**Kick-off: axis motor for rented painting robots**

A firm that rents out painting robots needs an AC servo motor for one arm axis, complete with holding brake, resolver, output pinion and leads. Its robots change hands often, get stopped hard, and are repaired on site by whoever is there. We plan 3,000 motors a year. This is a premium product: a failed motor stops a paint line, so reliability comes before price.

**Performance**
- 1.6 N m continuous, 5.5 N m peak, 4,500 rpm, both directions
- 230 V supply (320 V DC link), at most 850 W drawn at rated load; drive limit 12 A
- Pinion tooth force 770 N at peak
- Holds 1.6 N m when power fails; 24 V is available for release

**Fit**
- Gear housing: 35 mm bore, taking a spigot 8 mm long; four M5 threads on a 55 mm square, their screws put in from the motor's side; O-ring 35 x 2.5 round the bore
- Pinion: module 0.7, 22 teeth, 20 degrees, profile shift 0.15, teeth 15 to 26.5 mm in front of the mounting face, in the gear's oil
- At most 240 mm behind the mounting face, leads excluded, and 80 mm square
- At most 3.5 kg
- Controller side: nine-way power plug at 5 mm pitch; male nine-pin D-sub; resolver at 7 V, 10 kHz, one cycle a turn

**Surroundings**
- Air up to 40 °C; the gear housing cools like a 250 x 250 x 6 mm aluminium plate
- IP54; the arm's purge provides explosion protection
- No silicone anywhere
- The pinion must survive loose transport

**Service**
- Feedback unit and rear bearing replaceable without cutting the power leads or disturbing the winding

We machine, wind and assemble in house. Our usual suppliers cover forgings, plastics, sheet metal, castings, gears, rubber, profiles, heat treatment and plating.

# The design

## The mounting screws set the diameter

4,500 rpm is 471 rad/s, so rated output is 1.6 x 471 = 754 W. At peak, the 15.4 mm pitch circle sees 5.5 / 0.0077 = 714 N, or 760 N along the tooth's line of action. The brief's 770 N governs.

The M5 holes lie 38.9 mm from the axis. A screw head and key need about 7 mm round each, so the body must end 31.9 mm from the axis there. A 56 mm stator leaves 3.9 mm of wall. Torque must therefore come from length.

| Choice | Taken | Alternative, and why it loses |
|---|---|---|
| Stator | 56 x 90 mm | 70 mm diameter, possible in an 80 mm body: its 35 mm radius already runs into the mounting screws' heads |
| Body | Tube between two castings | One deep casting: 1° of draft over 126 mm is 2.2 mm a side to cut away |
| Front bearing | 6001, 28 mm outside | 6201, 32 mm outside: leaves 1.5 mm of spigot wall instead of 3.5 |
| Pinion | Separate | Cut on the shaft: its 13.9 mm root won't pass a 12 mm bearing, and wear costs a rotor |
| Brake | In front of the stator | Behind it: shorter leads, but its coil sits close to the resolver |

## Torque within the heat budget

With a 30 mm bore, rated torque needs an air-gap shear of 1.6 / (2π x 0.015² x 0.09) = 12.6 kPa, and peak needs 43 kPa. Twelve NdFeB magnets form four poles. The running gap is 0.4 mm.

Six coils of 47 turns lie in twelve slots, one coil side in each. At an estimated 0.47 N m/A, rated current is 3.4 A and peak 11.7 A. Back-EMF is 0.47 x 471 / 3 = 74 V a phase, or 181 V peak between lines, well below the 320 V link.

Copper loss is 3 x 3.4² x 1.18 ohm = 41 W cold and about 60 W hot. I estimate a 95 K winding rise, against 105 K for class F. A 75 mm stack would need 1.2 times the current and use up that margin, so 90 mm stays.

Cogging repeats every 30°. Three rotor packs, keyed 10° apart, cancel its main component without skewed magnets. Glass tape in epoxy holds the magnets; a metal sleeve would carry eddy currents. Brass end plates and shrunk stainless rings trap the tape's edges.

## A stator that loosens when hot

The stack is shrunk into the aluminium tube to carry heat out. The fit is at least 0.07 mm tight, but a 100 K rise takes 56 x 100 x 11e-6 = 0.06 mm away. A 3 mm dowel backs it up: 5.5 N m at 28 mm radius is 196 N, or 28 MPa in shear.

## Pinion overhang, oil and brake

The teeth's middle lies 17.75 mm ahead of the front bearing's middle, and the bearings are 175 mm apart. The front bearing carries 770 x 192.75 / 175 = 848 N and the rear one 78 N. Rated torque puts 247 N on the front one: (5.1 / 0.247)³ = 8,800 million turns, or 32,600 h at 4,500 rpm. Bending where the 10.02 mm pinion seat ends is 770 x 13.26 / 98.8 = 103 MPa, eased by a 2 mm radius. The pinion's press fit should grip about 14 N m at its loosest; an M6 nut holds it home.

Gear oil feeds the open front bearing. An FKM seal behind it runs on a hardened 15 mm track. A groove in the shaft throws off what weeps past, and four slots in the casting lead it away from the brake.

The bought spring-applied brake holds 2 N m. Its disc slides on a square hub, so no motor length enters its air gap. Its leads pass through a notch in the back of the stack.

The rear bearing floats under a wave spring. Body and shaft grow apart by about 0.15 mm over 80 K, which changes an 11 N/mm spring's load by under 2 N.

## Feedback and leads

The resolver's stator is bonded into a steel housing that turns for zeroing and is held by three cleats. At about 120 °C an aluminium housing would grow 0.02 mm a side away from the resolver's steel case, as much as the bond is thick.

The power sleeve carries three phases, earth, the brake pair and the thermistor pair; the signal sleeve carries six cores. Each sleeve ends in a resin-filled pocket with a keying groove, which seals it and takes a pull. A rubber membrane dams the resin.

## Pieces at 3,000 a year

| Piece | Material | Process and what it asks |
|---|---|---|
| Front and rear castings | Aluminium A380 | Die-cast with draft, fits turned |
| Stator tube | Aluminium 6063-T6 | Extruded with screw channels, ends turned, bored |
| Stator laminations, 180 | M400-50A | Stamped, baked, rim ground as a stack |
| Rotor laminations, 180 | M400-50A | Stamped, baked in three packs |
| Slot liners and wedges | PET | Die-cut, folded |
| Shaft | 42CrMo4 | Quenched and tempered, turned, track hardened, seats ground |
| Pinion | 16MnCr5 | Turned, hobbed, case-hardened, bore ground |
| Feedback housing | 11SMnPb30 | Turned, nickel-plated |
| End plates | Brass C360 | Turned |
| Wrap rings, resolver spacer and clamp | Stainless 303 | Turned |
| Tie screws | 23MnB4 | Headed, rolled, hardened; M4 x 180 isn't a standard length |
| Cleats | S355 | Stamped |
| Shaft cap | NBR | Moulded |
| Labels | PET | Die-cut |

Bearings, brake, resolver, magnets, seals, keys, spring and plugs are bought.

## Closing it, and opening it again

1. Build and balance the rotor, then press on the rear bearing and brake hub.
2. Lower the front casting, with its bearing, seal and brake, over the standing rotor. Press on the hot pinion with the shaft's tail on an anvil, so no force passes through the balls.
3. Shrink the wound stack into the tube and lower it over the rotor, brake leads first.
4. Fit the rear casting and four tie screws. At 1.6 N m each gives about 2 kN; the seam's friction then carries roughly 8,000 x 0.1 x 0.03 = 24 N m.
5. Fit and zero the resolver, test, pot the leads, and fit plugs and cap.

The front seam is closed with sealant, the rear one with an O-ring so that it reopens. The power leads lie in a loop round the rear hub. Turning the casting unwinds them, and it comes off with its potting whole.

## Check against the brief

| Target | Verdict |
|---|---|
| 1.6 / 5.5 N m, 4,500 rpm, 12 A | Calculated as above; to be tested, once saturation at 11.7 A has been worked out |
| 850 W drawn | To be tested; 754 W out leaves 96 W for losses. Hot copper and the brake take about 72 W; iron, seal and bearings must be shown to fit in the other 24 W before release |
| 770 N at the pinion | Shaft: met if quenched and tempered; 114 MPa with torsion, x 3 at the press fit's edge, is 342 MPa against a fatigue strength of about 500 MPa; pinion grip to be tested |
| Hold 1.6 N m | Met at standstill: 2 N m brake rating, which its maker must guarantee hot. Catching a moving arm isn't shown: the owner must give its inertia, to set against the brake's energy limit |
| 240 mm behind the face | Met: 205.5 mm |
| 80 mm square | Met: 70 mm |
| 3.5 kg | 2.7 kg estimated; to be weighed |
| Gear and controller interfaces | Met, with a short or ball-ended key for the mounting screws; the buyer must confirm room for the stud, 8 mm beyond the teeth; the resolver must be ordered as a type with one cycle a turn |
| 40 °C air | About 10 K in hand; to be tested |
| IP54 | To be tested |
| No silicone | None specified; suppliers must confirm greases, varnish and adhesives |
| Pinion protected | Rubber cap; to be drop-tested |
| Rear service | Feedback unit: met, it comes off in place. Rear bearing: missed on site so far; the motor must leave its gear, since the tie screws' heads are in the mounting face. The unwound leads let the rear casting clear the shaft's tail by only a few millimetres, which is to be tested. The brake leaves with the motor and the arm can then drop, so a locking pin or prop must carry the arm before the M5 screws come out. The model has neither: the load at this axis, and where the arm can be pinned or propped, must first be worked out with the robots' owner. I won't release the motor for repair on site until one has held the arm with the motor removed |
| Cost | Not costed |

Weak spots still open:
- Only 0.85 mm of casting, and 0.55 mm at the lead-in, separates each tie hole from the register, and about 1 mm separates the screw counterbores from the brake's room. The holes need a position tolerance, which isn't in the model yet, and first castings must be cut open to look for pores.
- Replacing the brake, front bearing or seal means pulling the pinion; the owner must say whether a workshop can do it.
- The rear plate's corners overlap the line of a long 4 mm hex key by about 1.3 mm. The mounting screws need a short or ball-ended key unless the corners are notched.
- Grinding the stator stack is an extra operation, but a punched rim can't hold the 0.02 mm band of the shrink fit. The sheets must be punched at 56.3 mm (the model has only the ground size), and the baked stack loses about 0.1 mm a side to reach 56.07 to 56.09 mm before it is wound.

design.py (build123d, millimetres) builds the pieces and their assembly, and ends with product, the parts list, where each made piece names the folder of its shop programs. Its other words: bodies: what moves as one, the first standing still; joins: how the copies of a body hold; joints: a tree, each at 0 in the pose drawn; loose: taken away before the rest moves; flexible: thin and springy; cables: drawn only; order: each copy with the way it comes from, and how far; show: about six seconds of the product at work; stands: false if it is held, hung or bolted down; mounted: what a wall, door or bench holds; bends: pressed aside as the other moves; part_of: the larger machine; in_place: wound, tied or threaded where it sits; yearly: how many are made in a year; spec: the ratings, loads, sizes and flows of such a product; drives: what moves each axis; tolerances: datums, sizes and fits that matter, by piece. Part 1 of 3:

FILE: design.py
"""Slim AC servo motor of a painting robot, with holding brake, resolver, pinion and leads."""

from math import acos, atan, cos, degrees, pi, radians, sin, tan

from build123d import *


# A piece that goes round the shaft has the motor's axis as its z, pointing to the rear. A size ending in _AT is measured from the flange face.

# Body
BODY = 65
FLUTE_R = 7
FLUTE_EDGE_R = 2
FRONT_L, TUBE_L, REAR_L = 40.5, 126, 22
TUBE_AT = FRONT_L
REAR_AT = TUBE_AT + TUBE_L
BACK_AT = REAR_AT + REAR_L
SEAM_STEP = 0.2  # each casting stands this proud of the tube
REGISTER_D, REGISTER_L = 60, 5  # H7 in the castings
REGISTER_PLAY, REGISTER_RELIEF = 0.03, 0.3
REGISTER_LEAD = (0.3, 1)  # lead-in: across, along
# Both seams close metal on metal and pass the heat: the front one over a film of anaerobic flange sealant, the rear one over an O-ring on its register
ORING_BORE, ORING_CORD = 58, 1
ORING_GROOVE_D, ORING_GROOVE_W = 58.5, 1.3
TIE_R, TIE_ANGLES = 33, (30, 150, 210, 330)
TIE_L, TIE_THREAD_L = 180, 16  # tightened to 1.6 N m with thread lock
TIE_D, TIE_PITCH, TIE_HEAD, TIE_SOCKET = 4, 0.7, (7, 4), (3, 2.2)  # M4 with the head of ISO 4762
TIE_SHANK_D = TIE_D - 0.65 * TIE_PITCH
TIE_BORE_D = 7.5
TIE_HOLE_D, TIE_BORE_L = 4.3, 4.4  # the counterbore has the depth of DIN 974
TIE_VOID_D = 4.6
LEAD_IN = 0.5
TAP_DRILL = {3: 2.5, 4: 3.3}

# Die castings
CAST_STOCK = 0.5
CAST_R = 1.2
BODY_DRAFT, EDGE_DRAFT, CORE_DRAFT, BOSS_DRAFT = 1, 1.5, 1.7, 3
BLEND_R = 0.8
EDGE_BREAK = 0.3  # on the cut edges that a hand meets

# Front casting
FLANGE, FLANGE_T, FLANGE_CORNER, FLANGE_CORNER_R = 70, 9.5, 5, 3
MOUNT_SQUARE, MOUNT_D = 55, 5.8  # for M5
SPIGOT_D, SPIGOT_L = 35, 8  # j6, centres the motor in its gear
LIP_D, LIP_T = 23.5, 1
FACE_GROOVE_BORE, FACE_GROOVE_D, FACE_GROOVE_L = SPIGOT_D, 42.5, 1.8  # for the gear's O-ring 35 x 2.5, which slides down the spigot with no ledge to cut it
FRONT_WALL = 4.5
FRONT_HUB_D = 37.5
BOSS_W = 6
LOBE_R, LOBE_W = 30.7, 7  # cores that keep the walls even beside the flutes
DRAIN_W = 4  # slots that lead what the seal weeps into the pockets between the webs, away from the brake
AXIS_HEIGHT = FLANGE / 2

# Bearings and seal: bore, outside, width
FRONT_BEARING = (12, 28, 8)  # 6001, open
REAR_BEARING = (10, 26, 8)  # 6000-2Z
FRONT_SEAT_D, REAR_SEAT_D = (size[0] + 0.005 for size in (FRONT_BEARING, REAR_BEARING))  # the middle of k5
FRONT_BEARING_AT = LIP_T - SPIGOT_L
SHOULDER_AT = FRONT_BEARING_AT + FRONT_BEARING[2]
BALLS, BALL_D, RACE_T = 8, 4.8, 2.5
CIRCLIP_GROOVE_D, CIRCLIP_GROOVE_W, CIRCLIP_T = 29.4, 1.3, 1.2  # DIN 472 for a bore of 28
SEAL = (15, 30, 7)  # DIN 3760
SEAL_AT = 4
REAR_BEARING_AT = REAR_AT + 1.5
SPRING_D, SPRING_BORE, SPRING_T, SPRING_TURNS = 25, 21, 0.25, 3
SPRING_ROOM, SPRING_FREE = 2.5, 6.6  # 11 N/mm: 38 to 47 N over all lengths that the tolerances allow
SPRING_PRESS = 0.3  # it stands this much higher than its room here, not at its free height

# Brake: a closed spring-applied unit. Its maker sets the air gap, and its disc slides on the hub, so no length of the motor enters that gap.
BRAKE_AT, BRAKE_PILOT_D, BRAKE_PILOT_L = 13.5, 31, 1
BRAKE_D, BRAKE_BORE, BRAKE_L = 50, 19, 25.5
BRAKE_MAGNET_L, BRAKE_ARMATURE_T, BRAKE_DISC_ROOM = 17, 3, 3
BRAKE_DISC_D, BRAKE_GAP, BRAKE_POST_D = 37, 0.15, 4.5  # drawn released
BRAKE_DISC_AT = BRAKE_AT + BRAKE_MAGNET_L + BRAKE_ARMATURE_T + BRAKE_GAP / 2
BRAKE_SCREW_R, BRAKE_SCREW_ANGLES, BRAKE_SCREW_GRIP = 22, (0, 90, 180, 270), 14
M3_THREAD_L, M3_DRILL_L = 7, 8.5  # blind holes for the screws of brake and cleats
HUB_AT = BRAKE_AT + BRAKE_MAGNET_L + 1
HUB_SQUARE, HUB_D, HUB_L, HUB_PLAY = 22, 28, 12, 0.06
HUB_SEAT_D, HUB_PRESS = 16, 0.02  # a step above the seal's track, which the hub passes clear
BRAKE_KEY = (5, 5, 10)  # DIN 6885 A
BRAKE_KEY_SUNK = 3

# Stator
STATOR_D, STATOR_BORE, STACK_L, SHEET = 56, 30, 90, 0.5
LAMINATIONS = round(STACK_L / SHEET)
STACK_AT = TUBE_AT + (TUBE_L - STACK_L) / 2
STACK_END_AT = STACK_AT + STACK_L
SHRINK = 0.09  # 0.07 at the least, of which a tube at 120 C takes 0.06 away
PIN, PIN_HOLE_D, PIN_ANGLE, PIN_R = (3, 6), 2.98, 270, 26.3  # dowel in the stack's lower notch, which takes the torque if the grip goes
PIN_AT = STACK_AT + STACK_L / 2
TUBE_RAW_BORE = 55.2
SLOTS, TOOTH_W, SLOT_MOUTH = 12, 3.7, 2.2
SLOT_PITCH = 360 / SLOTS
SLOT_IN, SLOT_OUT, SLOT_R = 15.8, 23.3, 2.5  # a flat bottom with round corners
SLOT_MIDDLE = SLOT_OUT - SLOT_R  # out to the centres of those corners
NOTCH_W, NOTCH_DEPTH = 3.4, 1.9
LEAD_ANGLE = 210  # this notch is the way for the brake's leads, in line with a gap between two short coils
LINER_T, CUFF = 0.25, 3
WEDGE_LAP, WEDGE_BEND_R = 2.5, 0.4  # the wedge is a channel of the liner's film, whose legs lie inside the liner's
COIL_SPAN = 3 * SLOT_PITCH
COIL_RISE, COIL_TIER = CUFF + 0.2, 9  # heights above the stack: where a coil leaves the slot's shape, and where the long coils cross the short ones
# Each coil end: inner and outer radius, lower and upper height of its bow, and the angle that it reaches past its slots
LONG_END = (16.5, 22.3, COIL_TIER, 16.5, 9.5)
SHORT_END = (22.9, 26.6, 3.7, 14.5, 8.5)
LONG_COIL_ANGLES, SHORT_COIL_ANGLES = (45, 165, 285), (105, 225, 345)
TAPE_T, TAPE_LAP = 0.25, 2  # each end of a short coil is taped all over, on to the liners' cuffs
BEAD_D, BEAD_L = 4.4, 10
BEAD_R = LONG_END[1] + BEAD_D / 2
THERMISTOR_ANGLE, STAR_ANGLE = 330, 90

# Rotor
CORE_SEAT_D, CORE_D, CORE_PLAY = 16, 23, 0.05  # three baked packs, each slid on to its own key and bonded
CORE_KEY, CORE_KEY_SUNK = (3, 3, 25), 1.8  # DIN 6885 A
POLES, NIB_W, NIB_H = 4, 2.6, 0.8
MAGNET_D, MAGNET_ARC, PACKS, SKEW = 28.7, 75, 3, 10
PACK_L = STACK_L / PACKS  # stacked to within half a sheet
MAGNET_L = PACK_L - 0.6
GLUE_GAP = 0.04
ROTOR_D = 29.2
PLATE_T, PLATE_STEP_D, PLATE_LAND, PLATE_SLOPE = 7, 26.4, 0.5, 1.5
WRAP_T = (ROTOR_D - MAGNET_D) / 2
RING_L, RING_LIP_L = 4.5, 2
PRESS = 0.03

# Pinion and shaft
MODULE, TEETH, SHIFT, PINION_W, PINION_AT = 0.7, 22, 0.15, 11.5, -26.5
PINION_D = MODULE * (TEETH + 2 + 2 * SHIFT)
PINION_L = FRONT_BEARING_AT - PINION_AT
BACKLASH = 0.05
PINION_HUB_D = 13.4  # under the teeth's roots, so that a wider wheel clears it
PINION_FLANGE_D, PINION_FLANGE_T = 15, 1.5  # abuts the bearing's inner ring
PINION_BORE, PINION_PRESS = 10, 0.02  # 0.011 tight at the least, which grips 14 N m
PINION_WALL, PINION_HOLE_D = 2.5, 6.4  # the nut bears on the end wall
PINION_MOUTH, PINION_RELIEF = (0.8, 1.4), (0.2, 1.1)  # lead-in and grinding relief of the bore: across, along
NOSE_BLEND_R, SHOULDER_R = 2, 0.3  # between the seats of pinion and bearing, and at the bearings' shoulders
KEY_CLEAR = 0.2
SPACER_D = 14
SLIP = 0.04
DRAW = 0.5  # a seat ends this far short of what is clamped on it
STUD_D, STUD_RELIEF_D, STUD_RELIEF_L, NOSE_AT = 6, 4.6, 2, -34.5  # M6
NUT = (10, 5.2)  # ISO 4032, tightened to 4 N m
THROWER_D, THROWER_W = 14, 1.1  # a groove behind the seal's track, whose edges throw off creeping oil
TRACK_END_AT = BRAKE_AT - BRAKE_PILOT_L - THROWER_W
FRONT_NECK_D = 15.5
COLLAR_D, COLLAR_AT, COLLAR_END_AT = 20, HUB_AT + HUB_L, STACK_AT - PLATE_T
CORE_SEAT_END_AT = STACK_END_AT + PLATE_T + 1
REAR_NECK_D = 13
TAIL_THREAD_L, TAIL_DRILL_L = 10, 13  # M4

# Resolver, size 15
RESOLVER_D, RESOLVER_L, RESOLVER_BORE = 36.83, 16, 9.52
RESOLVER_SEAT_D = 9.5
RESOLVER_ROTOR_D, RESOLVER_GAP = 20, 0.3
RESOLVER_AT = BACK_AT - 6
RESOLVER_END_AT = RESOLVER_AT + RESOLVER_L
TAIL_AT = RESOLVER_END_AT - DRAW
REAR_SPACER_AT = REAR_BEARING_AT + REAR_BEARING[2]
RESOLVER_BIAS = 0.15  # the rotor stands this far back, since the bearings' widths and play only bring it forward
REAR_SPACER_L = RESOLVER_AT + RESOLVER_BIAS - REAR_SPACER_AT
CLAMP_T, CLAMP_HOLE_D, CLAMP_SINK_D = 3, 4.5, 8.96  # disc for a countersunk M4
CLAMP_END_AT = RESOLVER_END_AT + RESOLVER_BIAS + CLAMP_T

# Rear casting, measured from its seam
REAR_PLATE, REAR_PLATE_T, REAR_PLATE_CORNER, REAR_BLEND_R = 67.2, 6.5, 13.6, 0.55
REAR_WALL = 4.5
REAR_HUB_D, REAR_HUB_Z, REAR_HUB_BORE = 32.5, 1, 19
REAR_FLOOR_Z = REAR_SPACER_AT + SPRING_ROOM - REAR_AT
POCKET_D, POCKET_Z, POCKET_WALL_D = 38.4, 15, 46.6
TIE_LEAD_L = 10  # plain hole ahead of each tie screw's thread
GLAND_R, POWER_ANGLE = 27.5, 102
POWER_SEAT, WAY_D, WAY_L = (9.6, 6, 3.3), 8.2, 12  # the potting's pocket (across, deep, depth of its keying groove), and the way below it
GLAND_BOSS_W, GLAND_BOSS_Z = 12, 14.5
EARTH_R, EARTH_ANGLE, EARTH_Z = 24.8, 55, 11
EARTH_THREAD_L, EARTH_DRILL_L = 6, 7.5

# Feedback housing and its cleats
HOUSING_D, HOUSING_OUT, HOUSING_END_T, HOUSING_EDGE = 46, 17, 1.5, 0.8
FOOT_D, FOOT_T, NECK_D, NECK_W = 43, 3.2, 40.5, 2.5
FOOT_RING, FOOT_GROOVE_D, FOOT_GROOVE_W, FOOT_GROOVE_Z = (41, 1), 41.5, 1.3, 0.9  # O-ring's bore and cord, and its groove
HOUSING_AT = BACK_AT - FOOT_T
HOUSING_L = FOOT_T + HOUSING_OUT
HOUSING_SEAT_L = RESOLVER_END_AT - HOUSING_AT
HOUSING_ROOM_D = 35.6
INDEX_ANGLE, INDEX_DEPTH = 167, 0.25
SIGNAL_SEAT, SIGNAL_WAY_D, SIGNAL_ANGLE, SIGNAL_AT = (6.2, 4, 1.4), 4.6, 275, 201  # the resolver's leads leave through the housing's wall
CLEAT_R, CLEAT_ANGLES = 26.2, (15, 135, 255)
CLEAT_W, CLEAT_NOSE, CLEAT_HEEL, CLEAT_T, CLEAT_HOLE_D = 9, 5.7, 4.3, 2, 3.4
CLEAT_BITE = 0.15  # the foot stands proud, so that each cleat rocks on its heel and clamps it; 0.3 N m on the screw
CLEAT_TILT = degrees(atan(CLEAT_BITE / (CLEAT_R + CLEAT_HEEL - FOOT_D / 2)))

# Cap: outside radius and place of each step
CAP_T = 0.8
CAP_AT = -10
CAP_STEPS = [(7.6, CAP_AT), (7.6, -13.3), (9.2, -14.8), (9.2, -28.3), (7.3, -31), (7.3, -33.3), (5, -35.2), (4.8, -37), (5.3, -38.5)]
CAP_FLOOR_AT = -35.8

# Labels
FILM = 0.1
RATING_LABEL, RATING_LABEL_AT = (56, 29, 2), 82
BARCODE_LABEL, BARCODE_LABEL_AT = (36, 18, 0.5), 137.5
HOUSING_LABEL_W, HOUSING_LABEL_AT, HOUSING_LABEL_ANGLES = 11, 192.7, (70, 150)

# Leads and plugs
POWER_SLEEVE_D, SIGNAL_SLEEVE_D, SLEEVE_T = 8, 4.5, 0.4
GROMMET_T, GROMMET_SQUEEZE = 1, 0.2  # the membrane on each pocket's floor, which dams the resin
GROMMET_NECK = (0.5, 2)  # wall and length: it keeps the cores off the metal's edge
KEYING, KEYING_W = 0.4, 0.8  # groove in each pocket that locks the resin in
CROWN, SLEEVE_SHORT = 1.5, 0.8  # the resin stands above its pocket, and the sleeve is bedded in it to just above the membrane
# Each core's diameter and its lane in the sleeve
POWER_CORES = {"U": (1.7, -2.2, -0.95), "V": (1.7, -0.7, 2.25), "W": (1.7, -2.2, 0.95), "PE": (1.7, -0.7, -2.25),
               "brake +": (1.2, 1.3, -1.9), "brake -": (1.2, 1.3, -0.5), "PTC 1": (0.8, 1.3, 2), "PTC 2": (0.8, 1.3, 0.9)}
SIGNAL_CORES = {name: (0.8, 1.1 * cos(radians(60 * k)), 1.1 * sin(radians(60 * k))) for k, name in enumerate(("S1", "S2", "R2", "S3", "S4", "R1"))}
LUG_T, LUG_L, LUG_BARREL_D, LUG_TURN = 0.8, 9, 3, 105  # earth lug
POWER_ROUTE = [(198, -7.5, 62.7), (204.5, -13, 61.8), (206.3, -21, 57), (204.3, -32.5, 49), (201.5, -46.5, 38.5), (198, -60.5, 28.5), (194.5, -73.5, 20)]
SIGNAL_ROUTE = [(201.4, 0.5, 5.8), (202.8, -4, 3.9), (204.3, -9.8, 4.7), (205.5, -20.5, 7.3), (206.3, -30, 9.5), (206.8, -41.5, 14), (206.8, -52, 20.5), (205.8, -59.5, 25)]
PLUG_W, PLUG_H, PLUG_L, PLUG_SHROUD_L, PLUG_WALL = 16.4, 17.8, 29.5, 12.5, 1
PLUG_LATCH_W, PLUG_SLOT_W = 3, 3.4
PLUG_PITCH, PLUG_PIN_D, PLUG_CAVITY_D = 5, 1.6, 3.4
CRIMP_Z = 3
PLUG_PLACE = Location((192.4, -93.3, 15.1), (97, -16.5, -16.5))
DSUB_FLANGE, DSUB_HOLES, DSUB_HOLE_D = (30.8, 12.5, 0.8), 25, 3.1  # IEC 60807, shell size E
DSUB_MOUTH, DSUB_BACK, DSUB_SHELL_T = (16.9, 8.3, 6), (18.5, 10, 4), 0.4
DSUB_INSERT_L, DSUB_PITCH, DSUB_ROWS = 7.5, 2.74, 2.84
DSUB_PLACE = Location((194.8, -92.5, 33.3), (84, -30, 26))

MOTOR = Plane((0, 0, AXIS_HEIGHT), x_dir=(0, 1, 0), z_dir=(1, 0, 0))
ON_FLOOR = (Align.CENTER, Align.CENTER, Align.MIN)
HANGING = (Align.CENTER, Align.CENTER, Align.MAX)


def polar(r, angle, z=0):
    return Vector(r * cos(radians(angle)), r * sin(radians(angle)), z)


def radial(r, angle, z):
    """A plane that looks away from the axis, with its x toward the front."""
    return Plane(polar(r, angle, z), x_dir=(0, 0, -1), z_dir=polar(1, angle))


def lean(depth, draft):
    return depth * tan(radians(draft))


def section(points, rounded=(), radius=CAST_R):
    """A half section through (r, z) points, with the corners of the given numbers rounded."""
    with BuildSketch(Plane.XZ) as sketch:
        Polygon(*points, align=None)
        if rounded:
            fillet([sketch.vertices().sort_by_distance((*points[k], 0))[0] for k in rounded], radius)
    return sketch.sketch


def body_outline(z=0, grow=0):
    """The square body with a flute at each corner, behind each mounting hole."""
    with BuildSketch(Plane.XY.offset(z)) as outline:
        Rectangle(BODY + 2 * grow, BODY + 2 * grow)
        with GridLocations(MOUNT_SQUARE + 2 * FLUTE_R, MOUNT_SQUARE + 2 * FLUTE_R, 2, 2):
            RectangleRounded(4 * FLUTE_R - 2 * grow, 4 * FLUTE_R - 2 * grow, FLUTE_R - grow, mode=Mode.SUBTRACT)
        fillet([v for v in outline.vertices() if max(abs(v.X), abs(v.Y)) > BODY / 2 + grow - 0.01], FLUTE_EDGE_R + grow)
    return outline.sketch


def cut_square(z, size, corner, radius):
    with BuildSketch(Plane.XY.offset(z)) as outline:
        Rectangle(size, size)
        chamfer(outline.vertices(), corner)
        fillet(outline.vertices(), radius)
    return outline.sketch


def tie_places(z):
    return [polar(TIE_R, angle, z) for angle in TIE_ANGLES]


def drilled(d, depth, thread=0, thread_l=0):
    """A blind hole down from z = 0 with its drill point, and its thread at the major diameter."""
    mouth = [(thread / 2, 0), (thread / 2, -thread_l), (d / 2, -thread_l)] if thread else [(d / 2, 0)]
    with BuildPart() as hole:
        revolve(section([(0, 0), *mouth, (d / 2, -depth), (0, -depth - lean(d / 2, 20))]), Axis.Z)
    return hole.part


# ---------------------------------------------------------------- housing

def web(top, floor, inner, outer, width=BOSS_W):
    """A radial web along +x with draft, blended into the floor that it stands on."""
    foot, sunk = width / 2 + lean(abs(top - floor), BOSS_DRAFT), floor + (1 if floor > top else -1)
    half = [(width / 2, top), (foot, floor), (foot + 2 * BLEND_R, floor), (foot + 2 * BLEND_R, sunk)]
    flank = section(half + [(-x, z) for x, z in reversed(half)], rounded=(1, 6), radius=BLEND_R)
    with BuildPart() as part:
        extrude(Pos(inner, 0) * Rot(0, 0, 90) * flank, outer - inner, dir=(1, 0, 0))
    return part.part


def level_faces(casting, z):
    return casting.faces().filter_by(Plane.XY).filter_by_position(Axis.Z, z - 0.01, z + 0.01)


def body_foot(casting, z):
    """The edges where the fluted body stands on a flange."""
    return level_faces(casting, z)[0].inner_wires()[0].edges()


def cut_face(casting, z):
    """The largest of the faces that are turned at z."""
    return level_faces(casting, z).sort_by(SortBy.AREA)[-1]


def front_blank():
    """The front casting as it leaves the die, which parts behind the flange."""
    end, face, nose = FRONT_L + CAST_STOCK, -CAST_STOCK, -SPIGOT_L - CAST_STOCK
    hub_top = BRAKE_AT + CAST_STOCK
    step = FRONT_L - REGISTER_L - REGISTER_RELIEF + CAST_STOCK
    register_r, seat_r, seal_r = REGISTER_D / 2 - CAST_STOCK, FRONT_BEARING[1] / 2 - CAST_STOCK, SEAL[1] / 2 - CAST_STOCK
    lip = FRONT_BEARING_AT + CAST_STOCK
    brake_web = web(hub_top, FRONT_WALL, FRONT_HUB_D / 2 - 1, REGISTER_D / 2)
    with BuildPart() as blank:
        extrude(cut_square(FLANGE_T, FLANGE, FLANGE_CORNER, FLANGE_CORNER_R), -(FLANGE_T - face), taper=EDGE_DRAFT)
        extrude(body_outline(FLANGE_T, SEAM_STEP + lean(FRONT_L - FLANGE_T, BODY_DRAFT)), end - FLANGE_T, taper=BODY_DRAFT)
        fillet(body_foot(blank, FLANGE_T), BLEND_R)
        with Locations((0, 0, nose)):
            Cone(SPIGOT_D / 2 + CAST_STOCK, SPIGOT_D / 2 + CAST_STOCK + lean(SPIGOT_L, CORE_DRAFT), SPIGOT_L, align=ON_FLOOR)
        fillet(blank.edges().filter_by(GeomType.CIRCLE).filter_by(lambda e: e.is_closed).sort_by(Axis.Z)[-1], BLEND_R)
        # room for the brake, bearing hub, and the cored seats of seal and bearing
        revolve(section([
            (0, end), (register_r + lean(REGISTER_L, BOSS_DRAFT), end), (register_r, step),
            (register_r - lean(step - FRONT_WALL, CORE_DRAFT), FRONT_WALL), (FRONT_HUB_D / 2 + lean(hub_top - FRONT_WALL, BOSS_DRAFT), FRONT_WALL),
            (FRONT_HUB_D / 2, hub_top), (seal_r + 0.2, hub_top), (seal_r - 0.2, SEAL_AT + CAST_STOCK), (seat_r + 0.2, SEAL_AT + CAST_STOCK),
            (seat_r - 0.3, lip), (LIP_D / 2 - CAST_STOCK, lip), (LIP_D / 2 - CAST_STOCK - 0.1, nose), (0, nose)], rounded=(3, 4)), Axis.Z, mode=Mode.SUBTRACT)
        with BuildSketch(Plane.XY.offset(end)):
            with Locations([Rot(0, 0, angle + 90) for angle in TIE_ANGLES]):
                SlotCenterPoint((LOBE_R - 3, 0), (LOBE_R, 0), LOBE_W)
        extrude(amount=FRONT_WALL + CAST_R + 0.3 - end, taper=CORE_DRAFT, mode=Mode.SUBTRACT)
        # drain slots behind the seal
        with BuildSketch(Plane.XY.offset(SEAL_AT + SEAL[2])):
            with PolarLocations((SEAL[1] + FRONT_HUB_D) / 4, len(BRAKE_SCREW_ANGLES), 45):
                Rectangle(2 * DRAIN_W, DRAIN_W)
        extrude(amount=DRAIN_W, taper=-2 * BOSS_DRAFT, mode=Mode.SUBTRACT)
        # webs that take the brake's screws
        with PolarLocations(0, len(BRAKE_SCREW_ANGLES)):
            add(brake_web)
        # cored mounting holes and counterbores
        with Locations((0, 0, face)):
            with GridLocations(MOUNT_SQUARE, MOUNT_SQUARE, 2, 2):
                Cone(MOUNT_D / 2 - 0.2, MOUNT_D / 2 - 0.2 - lean(FLANGE_T - face, BOSS_DRAFT), FLANGE_T - face, align=ON_FLOOR, mode=Mode.SUBTRACT)
        with Locations(tie_places(face)):
            Cone(TIE_BORE_D / 2 - 0.3, TIE_BORE_D / 2 - 0.3 - lean(TIE_BORE_L, BOSS_DRAFT + 1), TIE_BORE_L, align=ON_FLOOR, mode=Mode.SUBTRACT)
    return blank.part


def seal_mouth():
    """The recess that centres the brake, and the slope from it into the seal's seat, as (r, z) points."""
    pilot_r, seal_end = BRAKE_PILOT_D / 2, SEAL_AT + SEAL[2]
    return [(pilot_r + 0.3, BRAKE_AT), (pilot_r, BRAKE_AT - 0.3), (pilot_r, seal_end + 1), (SEAL[1] / 2, seal_end)]


def make_front_casting():
    far = FLANGE
    floor = FRONT_L - REGISTER_L - REGISTER_RELIEF
    seat_r, seal_r, register_r, spigot_r = FRONT_BEARING[1] / 2, SEAL[1] / 2, REGISTER_D / 2, SPIGOT_D / 2
    with BuildPart() as casting:
        add(front_blank())
        # flange face, spigot and O-ring groove
        revolve(section([
            (0, -SPIGOT_L), (spigot_r - LEAD_IN, -SPIGOT_L), (spigot_r, LEAD_IN - SPIGOT_L), (spigot_r, 0), (far, 0), (far, -2 * SPIGOT_L), (0, -2 * SPIGOT_L)]), Axis.Z, mode=Mode.SUBTRACT)
        with BuildSketch():
            Circle(FACE_GROOVE_D / 2)
            Circle(FACE_GROOVE_BORE / 2, mode=Mode.SUBTRACT)
        extrude(amount=FACE_GROOVE_L, mode=Mode.SUBTRACT)
        # joint face, register, brake face, seal seat, circlip groove, bearing seat and lip
        revolve(section([
            (0, FRONT_L + 1), (far, FRONT_L + 1), (far, FRONT_L), (register_r + REGISTER_LEAD[0], FRONT_L), (register_r, FRONT_L - REGISTER_LEAD[1]), (register_r, floor),
            (BRAKE_D / 2 + LEAD_IN, floor), (BRAKE_D / 2 + LEAD_IN, BRAKE_AT), *seal_mouth(), (seal_r, SEAL_AT),
            (seat_r + 0.3, SEAL_AT), (seat_r, SEAL_AT - 0.3), (seat_r, SHOULDER_AT + CIRCLIP_GROOVE_W), (CIRCLIP_GROOVE_D / 2, SHOULDER_AT + CIRCLIP_GROOVE_W),
            (CIRCLIP_GROOVE_D / 2, SHOULDER_AT), (seat_r, SHOULDER_AT), (seat_r, FRONT_BEARING_AT), (LIP_D / 2, FRONT_BEARING_AT),
            (LIP_D / 2, -SPIGOT_L), (0, -SPIGOT_L)]), Axis.Z, mode=Mode.SUBTRACT)
        with GridLocations(MOUNT_SQUARE, MOUNT_SQUARE, 2, 2):
            Cylinder(MOUNT_D / 2, FLANGE_T, align=ON_FLOOR, mode=Mode.SUBTRACT)
        with Locations(tie_places(0)):
            Cylinder(TIE_BORE_D / 2, TIE_BORE_L, align=ON_FLOOR, mode=Mode.SUBTRACT)
            Cylinder(TIE_HOLE_D / 2, FRONT_L, align=ON_FLOOR, mode=Mode.SUBTRACT)
        hole = drilled(TAP_DRILL[3], M3_DRILL_L, 3, M3_THREAD_L)
        with Locations([polar(BRAKE_SCREW_R, angle, BRAKE_AT) for angle in BRAKE_SCREW_ANGLES]):
            add(hole, mode=Mode.SUBTRACT)
        # broken edges: the flange's rim, holes and groove, the mounting holes' far ends, the lip, and the rim of the joint face
        chamfer(cut_face(casting, 0).edges(), EDGE_BREAK)
        chamfer(level_faces(casting, FLANGE_T).edges().filter_by(GeomType.CIRCLE).filter_by(lambda e: e.is_closed), EDGE_BREAK)
        chamfer(cut_face(casting, -SPIGOT_L).inner_wires()[0].edges(), EDGE_BREAK)
        chamfer(cut_face(casting, FRONT_L).outer_wire().edges(), EDGE_BREAK)
    return casting.part


def make_stator_tube():
    spigot_r, bore_r = (REGISTER_D - REGISTER_PLAY) / 2, STATOR_D / 2
    end = [(BODY, 0), (spigot_r, 0), (spigot_r, LEAD_IN - REGISTER_L), (spigot_r - LEAD_IN, -REGISTER_L), (BODY, -REGISTER_L)]
    with BuildPart() as tube:
        with BuildSketch(Plane.XY.offset(-REGISTER_L)):
            add(body_outline())
            Circle(TUBE_RAW_BORE / 2, mode=Mode.SUBTRACT)
            with Locations(tie_places(0)):
                Circle(TIE_VOID_D / 2, mode=Mode.SUBTRACT)
        extrude(amount=TUBE_L + 2 * REGISTER_L)
        # a register at each end, the rear one with the O-ring's groove
        revolve(section(end), Axis.Z, mode=Mode.SUBTRACT)
        revolve(section([(r, TUBE_L - z) for r, z in end]), Axis.Z, mode=Mode.SUBTRACT)
        with BuildSketch(Plane.XY.offset(TUBE_L + REGISTER_L / 2)):
            Circle(REGISTER_D / 2)
            Circle(ORING_GROOVE_D / 2, mode=Mode.SUBTRACT)
        extrude(amount=ORING_GROOVE_W / 2, both=True, mode=Mode.SUBTRACT)
        # the stator's seat, down to its shoulder
        mouth, shoulder = TUBE_L + REGISTER_L, STACK_AT - TUBE_AT
        revolve(section([(0, shoulder), (bore_r, shoulder), (bore_r, mouth - LEAD_IN), (bore_r + LEAD_IN, mouth), (0, mouth)]), Axis.Z, mode=Mode.SUBTRACT)
        with BuildSketch(radial(PIN_R, PIN_ANGLE, PIN_AT - TUBE_AT)):
            Circle(PIN_HOLE_D / 2)
        extrude(amount=BODY / 2 - PIN_R, mode=Mode.SUBTRACT)
    return tube.part


def tie_outline(thread_d):
    """The tie screw from the middle of its head to the middle of its tip. Its thread is rolled up from the shank."""
    head_r, head_h, shank_r, run_out = TIE_HEAD[0] / 2, TIE_HEAD[1], TIE_SHANK_D / 2, TIE_THREAD_L - TIE_L
    thread = [(shank_r, run_out + 0.4), (thread_d / 2, run_out)] * (thread_d > TIE_SHANK_D)
    return [(0, head_h), (head_r - 0.4, head_h), (head_r, head_h - 0.4), (head_r, 0), (shank_r + 0.2, 0), (shank_r, -0.2), *thread,
            (thread_d / 2, 0.4 - TIE_L), (thread_d / 2 - 0.4, -TIE_L), (0, -TIE_L)]


def make_tie_screw():
    with BuildPart() as tie:
        revolve(section(tie_outline(TIE_D)), Axis.Z)
        with BuildSketch(Plane.XY.offset(TIE_HEAD[1])):
            RegularPolygon(TIE_SOCKET[0] / 2, 6, major_radius=False)
        extrude(amount=-TIE_SOCKET[1], mode=Mode.SUBTRACT)
    return tie.part


def rear_blank():
    """The rear casting as it leaves the die, which parts in front of the eight-sided plate."""
    face, back, parting = -CAST_STOCK, REAR_L + CAST_STOCK, REAR_L - REAR_PLATE_T
    wall, hub, floor = REAR_L - REAR_WALL, REAR_HUB_Z - CAST_STOCK, REAR_FLOOR_Z - CAST_STOCK
    register_r, seat_r, pocket_r = REGISTER_D / 2 - CAST_STOCK, REAR_BEARING[1] / 2 - CAST_STOCK, POCKET_D / 2
    screw_web = web(EARTH_Z, wall, POCKET_D / 2 + 1.5, REGISTER_D / 2)
    gland_boss = web(GLAND_BOSS_Z, wall, POCKET_D / 2 + 1.5, REGISTER_D / 2, GLAND_BOSS_W)
    with BuildPart() as blank:
        extrude(body_outline(parting, SEAM_STEP + lean(parting, BODY_DRAFT)), face - parting, taper=BODY_DRAFT)
        extrude(cut_square(parting, REAR_PLATE, REAR_PLATE_CORNER, CAST_R), back - parting, taper=CORE_DRAFT)
        fillet(body_foot(blank, parting), REAR_BLEND_R)
        # room for the leads, bearing hub, and the resolver's pocket
        revolve(section([
            (0, face), (register_r + lean(REGISTER_L, BOSS_DRAFT), face), (register_r, REGISTER_L), (register_r - lean(wall - REGISTER_L, CORE_DRAFT), wall),
            (POCKET_WALL_D / 2, wall), (POCKET_WALL_D / 2 - lean(wall - floor, BOSS_DRAFT + 1), floor), (REAR_HUB_D / 2 + lean(floor - hub, BOSS_DRAFT), floor),
            (REAR_HUB_D / 2, hub), (seat_r + 0.25, hub), (seat_r - 0.3, floor), (REAR_HUB_BORE / 2, floor), (REAR_HUB_BORE / 2 - 0.3, POCKET_Z),
            (pocket_r, POCKET_Z), (pocket_r + lean(back - POCKET_Z, BOSS_DRAFT + 1), back), (0, back)], rounded=(3, 4, 5, 6, 9, 12), radius=BLEND_R), Axis.Z, mode=Mode.SUBTRACT)
        # webs for the blind holes of the earth screw and the cleats' screws
        with Locations([Rot(0, 0, angle) for angle in (EARTH_ANGLE, *CLEAT_ANGLES)]):
            add(screw_web)
        add(gland_boss, rotation=(0, 0, POWER_ANGLE))
    return blank.part


def pocket_wall(seat, play=0):
    """The keying groove in the wall of a lead's pocket, whose mouth is at z = 0, as (r, z) points."""
    r, groove = (seat[0] - play) / 2, -seat[2]
    return [(r, groove), (r + KEYING, groove), (r + KEYING, groove - KEYING_W), (r, groove - KEYING_W)]


def lead_pocket(seat, way_d, way_l):
    with BuildPart() as pocket:
        revolve(section([(0, 0), (seat[0] / 2, 0), *pocket_wall(seat), (seat[0] / 2, -seat[1]), (way_d / 2, -seat[1]), (way_d / 2, -way_l), (0, -way_l)]), Axis.Z)
    return pocket.part


def make_rear_casting():
    far = FLANGE
    register_r, seat_r, foot_r = REGISTER_D / 2, REAR_BEARING[1] / 2, FOOT_D / 2
    step, recess = REGISTER_L + REGISTER_RELIEF, REAR_L - FOOT_T
    with BuildPart() as casting:
        add(rear_blank())
        # joint face, register and bearing seat
        revolve(section([
            (0, -1), (far, -1), (far, 0), (register_r + REGISTER_LEAD[0], 0), (register_r, REGISTER_LEAD[1]), (register_r, step), (REAR_HUB_D / 2 + 2, step), (REAR_HUB_D / 2 + 2, REAR_HUB_Z),
            (seat_r + LEAD_IN, REAR_HUB_Z), (seat_r, REAR_HUB_Z + LEAD_IN), (seat_r, REAR_FLOOR_Z), (0, REAR_FLOOR_Z)]), Axis.Z, mode=Mode.SUBTRACT)
        # back face, and the recess that centres the feedback housing
        revolve(section([(0, recess), (foot_r, recess), (foot_r, REAR_L - 0.3), (foot_r + 0.3, REAR_L), (far, REAR_L), (far, REAR_L + 1), (0, REAR_L + 1)]), Axis.Z, mode=Mode.SUBTRACT)
        tie, earth = drilled(TIE_HOLE_D, TIE_LEAD_L), drilled(TAP_DRILL[3], EARTH_DRILL_L, 3, EARTH_THREAD_L)
        with Locations(tie_places(0)):
            add(tie, rotation=(180, 0, 0), mode=Mode.SUBTRACT)
            Cylinder(TIE_D / 2, REAR_L, align=ON_FLOOR, mode=Mode.SUBTRACT)
        with Locations(polar(EARTH_R, EARTH_ANGLE, EARTH_Z)):
            add(earth, rotation=(180, 0, 0), mode=Mode.SUBTRACT)
        cleat = drilled(TAP_DRILL[3], M3_DRILL_L, 3, M3_THREAD_L)
        with Locations([polar(CLEAT_R, angle, REAR_L) for angle in CLEAT_ANGLES]):
            add(cleat, mode=Mode.SUBTRACT)
        pocket = lead_pocket(POWER_SEAT, WAY_D, WAY_L)
        with Locations(polar(GLAND_R, POWER_ANGLE, REAR_L)):
            add(pocket, mode=Mode.SUBTRACT)
        # broken rims of the joint face and the back face
        for z in (0, REAR_L):
            chamfer(cut_face(casting, z).outer_wire().edges(), EDGE_BREAK)
    return casting.part


def make_feedback_housing():
    r, foot_r, seat_r = HOUSING_D / 2, (FOOT_D - REGISTER_PLAY) / 2, (RESOLVER_D + GLUE_GAP) / 2
    foot, room = FOOT_T + CLEAT_BITE, HOUSING_L - HOUSING_END_T
    with BuildPart() as housing:
        revolve(section([
            (seat_r + LEAD_IN, 0), (foot_r - 0.3, 0), (foot_r, 0.3), (foot_r, FOOT_GROOVE_Z), (FOOT_GROOVE_D / 2, FOOT_GROOVE_Z),
            (FOOT_GROOVE_D / 2, FOOT_GROOVE_Z + FOOT_GROOVE_W), (foot_r, FOOT_GROOVE_Z + FOOT_GROOVE_W), (foot_r, foot), (NECK_D / 2, foot), (NECK_D / 2, foot + NECK_W), (r, foot + NECK_W),
            (r, HOUSING_L - HOUSING_EDGE), (r - HOUSING_EDGE, HOUSING_L), (0, HOUSING_L), (0, room), (HOUSING_ROOM_D / 2, room), (HOUSING_ROOM_D / 2, HOUSING_SEAT_L),
            (seat_r, HOUSING_SEAT_L), (seat_r, LEAD_IN)]), Axis.Z)
        # index line of the resolver's zero
        with BuildSketch():
            Polygon((r - INDEX_DEPTH, 0), (r + INDEX_DEPTH, -2 * INDEX_DEPTH), (r + INDEX_DEPTH, 2 * INDEX_DEPTH), align=None)
        extrude(amount=HOUSING_L, mode=Mode.SUBTRACT)
        pocket = lead_pocket(SIGNAL_SEAT, SIGNAL_WAY_D, r / 2)
        with Locations(radial(r, SIGNAL_ANGLE - INDEX_ANGLE, SIGNAL_AT - HOUSING_AT)):
            add(pocket, mode=Mode.SUBTRACT)
    return housing.part


def make_cleat():
    with BuildPart() as cleat:
        with BuildSketch():
            with Locations(((CLEAT_HEEL - CLEAT_NOSE) / 2, 0)):
                RectangleRounded(CLEAT_NOSE + CLEAT_HEEL, CLEAT_W, CLEAT_T)
            Circle(CLEAT_HOLE_D / 2, mode=Mode.SUBTRACT)
        extrude(amount=CLEAT_T)
    return cleat.part


# ---------------------------------------------------------------- stator

def slot_half_width(u, inset=0):
    """From a slot's middle to its flank, u from the axis: the teeth have parallel sides."""
    half = radians(SLOT_PITCH / 2)
    return u * tan(half) - (TOOTH_W / 2 + inset) / cos(half)


def slot_shape(start, inset=0, turn=0):
    """A slot along +x from start outward, less inset at its flanks and its bottom."""
    flank = [(u, slot_half_width(u, inset)) for u in (start, SLOT_OUT - inset)]
    with BuildSketch() as slot:
        Polygon(*[(u, -v) for u, v in flank], *flank[::-1], align=None)
        fillet(slot.vertices().group_by(Axis.X)[-1], SLOT_R - inset)
    return slot.sketch.rotate(Axis.Z, turn)


def make_stator_lamination():
    slot = slot_shape(SLOT_IN)
    with BuildPart() as lamination:
        with BuildSketch():
            Circle((STATOR_D + SHRINK) / 2)
            Circle(STATOR_BORE / 2, mode=Mode.SUBTRACT)
            with PolarLocations(0, SLOTS, SLOT_PITCH / 2):
                add(slot, mode=Mode.SUBTRACT)
            with PolarLocations(STATOR_BORE / 2, SLOTS, SLOT_PITCH / 2):
                Rectangle(3, SLOT_MOUTH, mode=Mode.SUBTRACT)
            with Locations([Rot(0, 0, angle) * Pos(STATOR_D / 2, 0) for angle in (LEAD_ANGLE, PIN_ANGLE)]):
                RectangleRounded(2 * NOTCH_DEPTH, NOTCH_W, 0.6, mode=Mode.SUBTRACT)
        extrude(amount=SHEET)
    return lamination.part


def make_slot_liner():
    with BuildPart() as liner:
        with BuildSketch():
            add(slot_shape(SLOT_IN))
            add(slot_shape(SLOT_IN - 1, LINER_T), mode=Mode.SUBTRACT)
        extrude(amount=STACK_L + 2 * CUFF)
    return liner.part


def lined_slot(inset):
    """The room inside the liner, less inset, with the wedge's bends at its two corners."""
    room = slot_shape(SLOT_IN + inset, LINER_T + inset)
    with BuildSketch() as rounded:
        add(room)
        fillet(rounded.vertices().group_by(Axis.X)[0], WEDGE_BEND_R + LINER_T - inset)
    return rounded.sketch


def wedge_section():
    outside, inside = lined_slot(0), lined_slot(LINER_T)
    with BuildSketch() as channel:
        add(outside)
        add(inside, mode=Mode.SUBTRACT)
        with Locations((SLOT_IN + WEDGE_LAP, 0)):
            Rectangle(SLOT_OUT, SLOT_OUT, align=(Align.MIN, Align.CENTER), mode=Mode.SUBTRACT)
    return channel.sketch


def make_slot_wedge():
    with BuildPart() as wedge:
        extrude(wedge_section(), STACK_L + 2 * CUFF, dir=(0, 0, 1))
    return wedge.part


def coil_end(sizes, leg_top, grow=0):
    """A coil's end above z = 0, grown by grow all over: a leg above each of its slots, and the bow between them."""
    inner, outer, low, high, past = sizes
    past += degrees(grow / LONG_END[0])
    corners = [(inner - grow, low - grow), (outer + grow, low - grow), (outer + grow, high + grow), (inner - grow, high + grow)]
    bow = section(corners, rounded=(2, 3), radius=1.2 + grow)
    root, foot, top = LONG_END[0] - grow, COIL_RISE - grow, leg_top + grow
    leg = section([(root, foot), (outer + grow, foot), (outer + grow, top), (root, top)])
    with BuildPart() as end:
        revolve(bow.rotate(Axis.Z, -past), Axis.Z, COIL_SPAN + 2 * past)
        for turn in (0, COIL_SPAN):
            revolve(leg.rotate(Axis.Z, turn - past), Axis.Z, 2 * past)
    return end.part


def long_end():
    return coil_end(LONG_END, COIL_TIER)


def short_end(grow=0):
    return coil_end(SHORT_END, COIL_TIER - 2 * TAPE_T, grow)


def coil(end):
    """A bundle of enamelled wire: two sides in slots a pole apart, and an end over each face of the stack."""
    room, wedge = lined_slot(0), wedge_section()
    with BuildPart() as bundle:
        with BuildSketch(Plane.XY.offset(-COIL_RISE)):
            with Locations(Rot(0, 0, 0), Rot(0, 0, COIL_SPAN)):
                add(room)
                add(wedge, mode=Mode.SUBTRACT)
        extrude(amount=STACK_L + 2 * COIL_RISE)
        with Locations(Pos(0, 0, STACK_L), Rot(0, 0, COIL_SPAN) * Rot(180, 0, 0)):
            add(end)
    return bundle.part


def make_long_coil():
    return coil(long_end())


def make_short_coil():
    return coil(short_end())


def make_phase_barrier():
    """A closed skin of tape on a short coil's end. It parts the coil from the two other phases that cross it, from the tube and from the brake's leads."""
    outside, inside, sleeve, cuff = short_end(TAPE_T), short_end(), slot_shape(SLOT_IN - TAPE_T, -TAPE_T), slot_shape(SLOT_IN)
    slots = (Rot(0, 0, 0), Rot(0, 0, COIL_SPAN))
    with BuildPart() as barrier:
        add(outside)
        with BuildSketch(Plane.XY.offset(CUFF - TAPE_LAP)):
            with Locations(*slots):
                add(sleeve)
        extrude(amount=COIL_RISE + TAPE_T - CUFF + TAPE_LAP)
        add(inside, mode=Mode.SUBTRACT)
        with BuildSketch():
            with Locations(*slots):
                add(cuff)
        extrude(amount=COIL_RISE, mode=Mode.SUBTRACT)
    return barrier.part


def make_bead():
    """The sleeved thermistor, and the insulated crimp of the star point."""
    with BuildPart() as bead:
        Cylinder(BEAD_D / 2, BEAD_L, align=ON_FLOOR)
        fillet(bead.edges().sort_by(Axis.Z)[0], 1.5)
    return bead.part


# ---------------------------------------------------------------- rotor

def shaft_steps():
    """Diameter, start, end and lead-in of each step, from the nose to the tail."""
    seat, seat_d = PINION_AT + PINION_WALL + DRAW, PINION_BORE + PINION_PRESS
    cone = (FRONT_SEAT_D - seat_d) / 2
    ends = {"stud": (STUD_D, seat - STUD_RELIEF_L, 0.7), "relief": (STUD_RELIEF_D, seat, 0), "pinion seat": (seat_d, FRONT_BEARING_AT + DRAW - cone, 0.4),
            "front bearing seat": (FRONT_SEAT_D, SHOULDER_AT, cone), "seal track": (SEAL[0], TRACK_END_AT + THROWER_W, 0.4), "front neck": (FRONT_NECK_D, HUB_AT, 0),
            "hub seat": (HUB_SEAT_D, COLLAR_AT, (HUB_SEAT_D - FRONT_NECK_D) / 2), "collar": (COLLAR_D, COLLAR_END_AT, 0.4), "core seat": (CORE_SEAT_D, CORE_SEAT_END_AT, 0.4),
            "rear neck": (REAR_NECK_D, REAR_BEARING_AT, 0.2), "rear bearing seat": (REAR_SEAT_D, RESOLVER_AT - DRAW, (REAR_SEAT_D - RESOLVER_SEAT_D) / 2),
            "resolver seat": (RESOLVER_SEAT_D, TAIL_AT, 0.4)}
    starts = [NOSE_AT] + [end for _, end, _ in ends.values()]
    return {name: (d, start, end, lead) for (name, (d, end, lead)), start in zip(ends.items(), starts)}


def shaft_keyways():
    """Angle, seat diameter, middle, key and depth of each keyway. Those of the three packs set the magnets' skew."""
    return [(0, HUB_SEAT_D, HUB_AT + HUB_L / 2, BRAKE_KEY, BRAKE_KEY_SUNK),
            *[(SKEW * k, CORE_SEAT_D, STACK_AT + (k + 0.5) * PACK_L, CORE_KEY, CORE_KEY_SUNK) for k in range(PACKS)]]


def step_outline(d, start, end, lead):
    """A step as (r, z) points, with its lead-in at the end from which its part is fitted."""
    r = d / 2
    if start < COLLAR_END_AT:
        return [(r - lead, start), (r, start + lead), (r, end)]
    return [(r, start), (r, end - lead), (r - lead, end)]


def shaft_section():
    steps = shaft_steps()
    points = dict.fromkeys((round(r, 4), round(z, 4)) for step in steps.values() for r, z in step_outline(*step))
    seat_d, _, seat_end, _ = steps["pinion seat"]
    with BuildSketch(Plane.XZ) as sketch:
        Polygon((0, NOSE_AT), *points, (0, TAIL_AT), align=None)
        for r, z, radius in ((seat_d / 2, seat_end, NOSE_BLEND_R), (FRONT_SEAT_D / 2, SHOULDER_AT, SHOULDER_R), (REAR_SEAT_D / 2, REAR_BEARING_AT, SHOULDER_R)):
            fillet(sketch.vertices().sort_by_distance((r, z, 0))[0], radius)
    return sketch.sketch


def make_shaft():
    with BuildPart() as shaft:
        revolve(shaft_section(), Axis.Z)
        for angle, seat, middle, (width, _, length), sunk in shaft_keyways():
            with BuildSketch(radial(seat / 2 - sunk, angle, middle)):
                SlotOverall(length, width)
            extrude(amount=sunk, mode=Mode.SUBTRACT)
        with BuildSketch(Plane.XY.offset(TRACK_END_AT)):
            Circle(COLLAR_D / 2)
            Circle(THROWER_D / 2, mode=Mode.SUBTRACT)
        extrude(amount=THROWER_W, mode=Mode.SUBTRACT)
        hole = drilled(TAP_DRILL[4], TAIL_DRILL_L, 4, TAIL_THREAD_L)
        with Locations((0, 0, TAIL_AT)):
            add(hole, mode=Mode.SUBTRACT)
    return shaft.part


def make_rotor_lamination():
    """Its keyway lies under the middle of a pole, so a pack fits either way up."""
    with BuildPart() as lamination:
        with BuildSketch():
            Circle(CORE_D / 2)
            with PolarLocations(CORE_D / 2, POLES, 180 / POLES):
                RectangleRounded(2 * NIB_H, NIB_W, 0.3)
            Circle((CORE_SEAT_D + CORE_PLAY) / 2, mode=Mode.SUBTRACT)
            RectangleRounded(keyway_top(CORE_SEAT_D, CORE_KEY, CORE_KEY_SUNK), CORE_KEY[0] + CORE_PLAY, KEY_CLEAR, align=(Align.MIN, Align.CENTER), mode=Mode.SUBTRACT)
        extrude(amount=SHEET)
    return lamination.part


def make_magnet():
    inner, outer = (CORE_D + GLUE_GAP) / 2, MAGNET_D / 2
    with BuildPart() as magnet:
        revolve(section([(inner, 0), (outer, 0), (outer, MAGNET_L), (inner, MAGNET_L)]), Axis.Z, MAGNET_ARC)
    return magnet.part


def make_end_plate():
    bore_r, step_r = (CORE_SEAT_D - PRESS) / 2, PLATE_STEP_D / 2
    with BuildPart() as plate:
        revolve(section([
            (bore_r + 0.3, 0), (MAGNET_D / 2, 0), (MAGNET_D / 2, PLATE_LAND), (step_r, PLATE_LAND + PLATE_SLOPE), (step_r, PLATE_T - 0.3), (step_r - 0.3, PLATE_T),
            (bore_r + LEAD_IN, PLATE_T), (bore_r, PLATE_T - LEAD_IN), (bore_r, 0.3)]), Axis.Z)
    return plate.part

def make_rotor_wrap():
    step_r, edge = PLATE_STEP_D / 2, PLATE_T - RING_L + RING_LIP_L
    inside = [(step_r, -edge), (step_r, -PLATE_LAND - PLATE_SLOPE), (MAGNET_D / 2, -PLATE_LAND)]
    inside += [(r, STACK_L - z) for r, z in reversed(inside)]
    with BuildPart() as wrap:
        revolve(section(inside + [(r + WRAP_T, z) for r, z in reversed(inside)]), Axis.Z)
    return wrap.part


def make_wrap_ring():
    r, bore_r, lip_r = ROTOR_D / 2, (PLATE_STEP_D - PRESS) / 2, PLATE_STEP_D / 2 + WRAP_T
    with BuildPart() as ring:
        revolve(section([(lip_r + 0.3, 0), (r, 0), (r, RING_L - 0.4), (r - 0.4, RING_L), (bore_r, RING_L), (bore_r, RING_LIP_L), (lip_r, RING_LIP_L), (lip_r, 0.3)]), Axis.Z)
    return ring.part


def pinion_skin():
    """The blank's outside from its front face to the bearing, as (r, z) points."""
    tip, hub, flange, foot = PINION_D / 2, PINION_HUB_D / 2, PINION_FLANGE_D / 2, PINION_L - PINION_FLANGE_T
    return [(tip - 0.4, 0), (tip, 0.4), (tip, PINION_W - 0.4), (tip - 0.4, PINION_W), (hub, PINION_W), (hub, foot), (flange, foot), (flange, PINION_L - 0.2), (flange - 0.2, PINION_L)]


def pinion_bore():
    r, relief = PINION_BORE / 2, PINION_WALL + PINION_RELIEF[1]
    return [(r + PINION_MOUTH[0], PINION_L), (r, PINION_L - PINION_MOUTH[1]), (r, relief), (r + PINION_RELIEF[0], relief), (r + PINION_RELIEF[0], PINION_WALL),
            (PINION_HOLE_D / 2, PINION_WALL), (PINION_HOLE_D / 2, 0)]


def make_pinion():
    pitch_r, pressure = MODULE * TEETH / 2, radians(20)
    base_r, root_r, tip_r = pitch_r * cos(pressure), pitch_r - (1.25 - SHIFT) * MODULE, PINION_D / 2

    def half_tooth(r):
        angle = acos(min(base_r / r, 1))
        return degrees(((pi / 2 + 2 * SHIFT * tan(pressure)) * MODULE - BACKLASH) / (2 * pitch_r) + tan(pressure) - pressure - tan(angle) + angle)

    radii = [base_r + (tip_r - base_r) * k / 4 for k in range(5)]
    with BuildSketch() as gap:
        with BuildLine():
            for side in (1, -1):
                flank = [polar(r, side * (180 / TEETH - half_tooth(r))) for r in radii]
                Spline(*flank)
                Line(flank[0], polar(root_r, side * (180 / TEETH - half_tooth(base_r))))
                Line(flank[-1], (tip_r + MODULE, 0))
            ThreePointArc(*[polar(root_r, side * (180 / TEETH - half_tooth(base_r))) for side in (1, 0, -1)])
        make_face()
    with BuildPart() as pinion:
        revolve(section(pinion_skin() + pinion_bore()), Axis.Z)
        with BuildSketch():
            with PolarLocations(0, TEETH, 180 / TEETH):
                add(gap.sketch)
        extrude(amount=PINION_W, mode=Mode.SUBTRACT)
    return pinion.part


def keyway_top(seat, key, sunk):
    return seat / 2 - sunk + key[1] + KEY_CLEAR


def spacer_outline(bore, outside, length):
    a, b = (bore + SLIP) / 2, outside / 2
    return [(a + 0.3, 0), (b - 0.3, 0), (b, 0.3), (b, length - 0.3), (b - 0.3, length), (a + 0.3, length), (a, length - 0.3), (a, 0.3)]


def make_resolver_spacer():
    with BuildPart() as spacer:
        revolve(section(spacer_outline(REAR_BEARING[0], SPACER_D, REAR_SPACER_L)), Axis.Z)
    return spacer.part


def make_resolver_clamp():
    r, hole_r, sink_r = SPACER_D / 2, CLAMP_HOLE_D / 2, CLAMP_SINK_D / 2
    with BuildPart() as clamp:
        revolve(section([(sink_r, 0), (r - 0.3, 0), (r, 0.3), (r, CLAMP_T - 0.3), (r - 0.3, CLAMP_T), (hole_r, CLAMP_T), (hole_r, sink_r - hole_r)]), Axis.Z)
    return clamp.part


def cap_room():
    """The cap's inside, as (r, z) points from its mouth to its floor."""
    grip, pinion, nut = (CAP_STEPS[k][0] - CAP_T for k in (0, 2, 4))
    return [(grip, 0), (grip, -3.7), (pinion, -5.2), (pinion, -18), (nut, -20.7), (nut, -22.9), (4, NOSE_AT - 0.4 - CAP_AT), (0, NOSE_AT - 0.4 - CAP_AT)]


def cap_skin():
    """The cap's outside, from its mouth to the hollow of its tip."""
    rim_r, tip = CAP_STEPS[-1]
    return [(r, z - CAP_AT) for r, z in [*CAP_STEPS, (rim_r - CAP_T, tip), (rim_r - 2 * CAP_T, CAP_FLOOR_AT), (0, CAP_FLOOR_AT)]]


def make_shaft_cap():
    with BuildPart() as cap:
        revolve(section(cap_skin() + cap_room()[::-1], rounded=range(1, 8), radius=1.5), Axis.Z)
    return cap.part


# ---------------------------------------------------------------- labels

def label(size):
    with BuildPart() as film:
        with BuildSketch():
            RectangleRounded(*size)
        extrude(amount=FILM)
    return film.part


def make_rating_label():
    return label(RATING_LABEL)


def make_barcode_label():
    return label(BARCODE_LABEL)


def make_housing_label():
    r = HOUSING_D / 2
    with BuildPart() as film:
        revolve(section([(r, 0), (r + FILM, 0), (r + FILM, HOUSING_LABEL_W), (r, HOUSING_LABEL_W)]), Axis.Z, HOUSING_LABEL_ANGLES[1] - HOUSING_LABEL_ANGLES[0])
    return film.part


# ---------------------------------------------------------------- bought parts

def ring(bore, outside, width):
    with BuildPart() as part:
        Cylinder(outside / 2, width, align=ON_FLOOR)
        Cylinder(bore / 2, width, align=ON_FLOOR, mode=Mode.SUBTRACT)
    return part.part


def race(bore, outside, width):
    with BuildPart() as part:
        add(ring(bore, outside, width))
        chamfer(part.edges().filter_by(GeomType.CIRCLE), 0.3)
    return part.part


def bearing_outer(size, shields=False):
    bore, outside, width = size
    land = outside - 2 * RACE_T
    rim, shield = race(land, outside, width), ring(bore + 2 * RACE_T + 0.4, land + 1, 0.3)
    with BuildPart() as outer:
        add(rim)
        with Locations((0, 0, width / 2)):
            Torus((bore + outside) / 4, BALL_D / 2 + 0.02, mode=Mode.SUBTRACT)
        if shields:
            with Locations((0, 0, 0.4), (0, 0, width - 0.7)):
                add(shield)
    return outer.part


def bearing_inner(size):
    """The inner ring with the balls and their cage, as one solid"""
    bore, outside, width = size
    pitch = (bore + outside) / 2
    rim, cage = race(bore, bore + 2 * RACE_T, width), ring(pitch - 1.8, pitch + 1.8, 1)
    with BuildPart() as inner:
        add(rim)
        with Locations((0, 0, width / 2 - 0.5)):
            add(cage)
        with Locations((0, 0, width / 2)):
            with PolarLocations(pitch / 2, BALLS):
                Sphere(BALL_D / 2)
    return inner.part


def make_circlip():
    with BuildPart() as clip:
        with BuildSketch():
            Circle(CIRCLIP_GROOVE_D / 2)
            with Locations((0.6, 0)):
                Circle(12.4, mode=Mode.SUBTRACT)
            with Locations(polar(11.8, 20), polar(11.8, -20)):
                Circle(2)
                Circle(1, mode=Mode.SUBTRACT)
            with Locations((13, 0)):
                Rectangle(6, 4.6, mode=Mode.SUBTRACT)
        extrude(amount=CIRCLIP_T)
    return clip.part


def make_shaft_seal():
    lip, r, width = SEAL[0] / 2, SEAL[1] / 2, SEAL[2]
    with BuildPart() as seal:
        revolve(section([(r, 0), (r, width), (lip + 0.6, width), (lip + 0.6, 3), (lip - 0.15, 1.8), (lip + 0.6, 0.8), (lip + 2.4, 0.8), (lip + 2.4, width - 1.6),
                         (r - 1.6, width - 1.6), (r - 1.6, 0)]), Axis.Z)
    return seal.part


def make_wave_spring():
    """Its turns lie crest to crest; each is drawn as a closed ring"""
    sunk = SPRING_T / 2
    pitch = (SPRING_ROOM + SPRING_PRESS - sunk) / SPRING_TURNS
    rise = (pitch + sunk - SPRING_T) / 2
    edges = [Edge.make_spline([polar(d / 2, angle, rise * (1 - cos(radians(3 * angle)))) for angle in range(0, 360, 10)], periodic=True) for d in (SPRING_BORE, SPRING_D)]
    turn = Solid.extrude(Face.make_surface_from_curves(*edges), (0, 0, SPRING_T))
    with BuildPart() as spring:
        with Locations([Pos(0, 0, k * pitch) * Rot(0, 0, 60 * k) for k in range(SPRING_TURNS)]):
            add(turn)
    return spring.part


def o_ring(bore, cord):
    with BuildPart() as part:
        Torus((bore + cord) / 2, cord / 2)
    return part.part
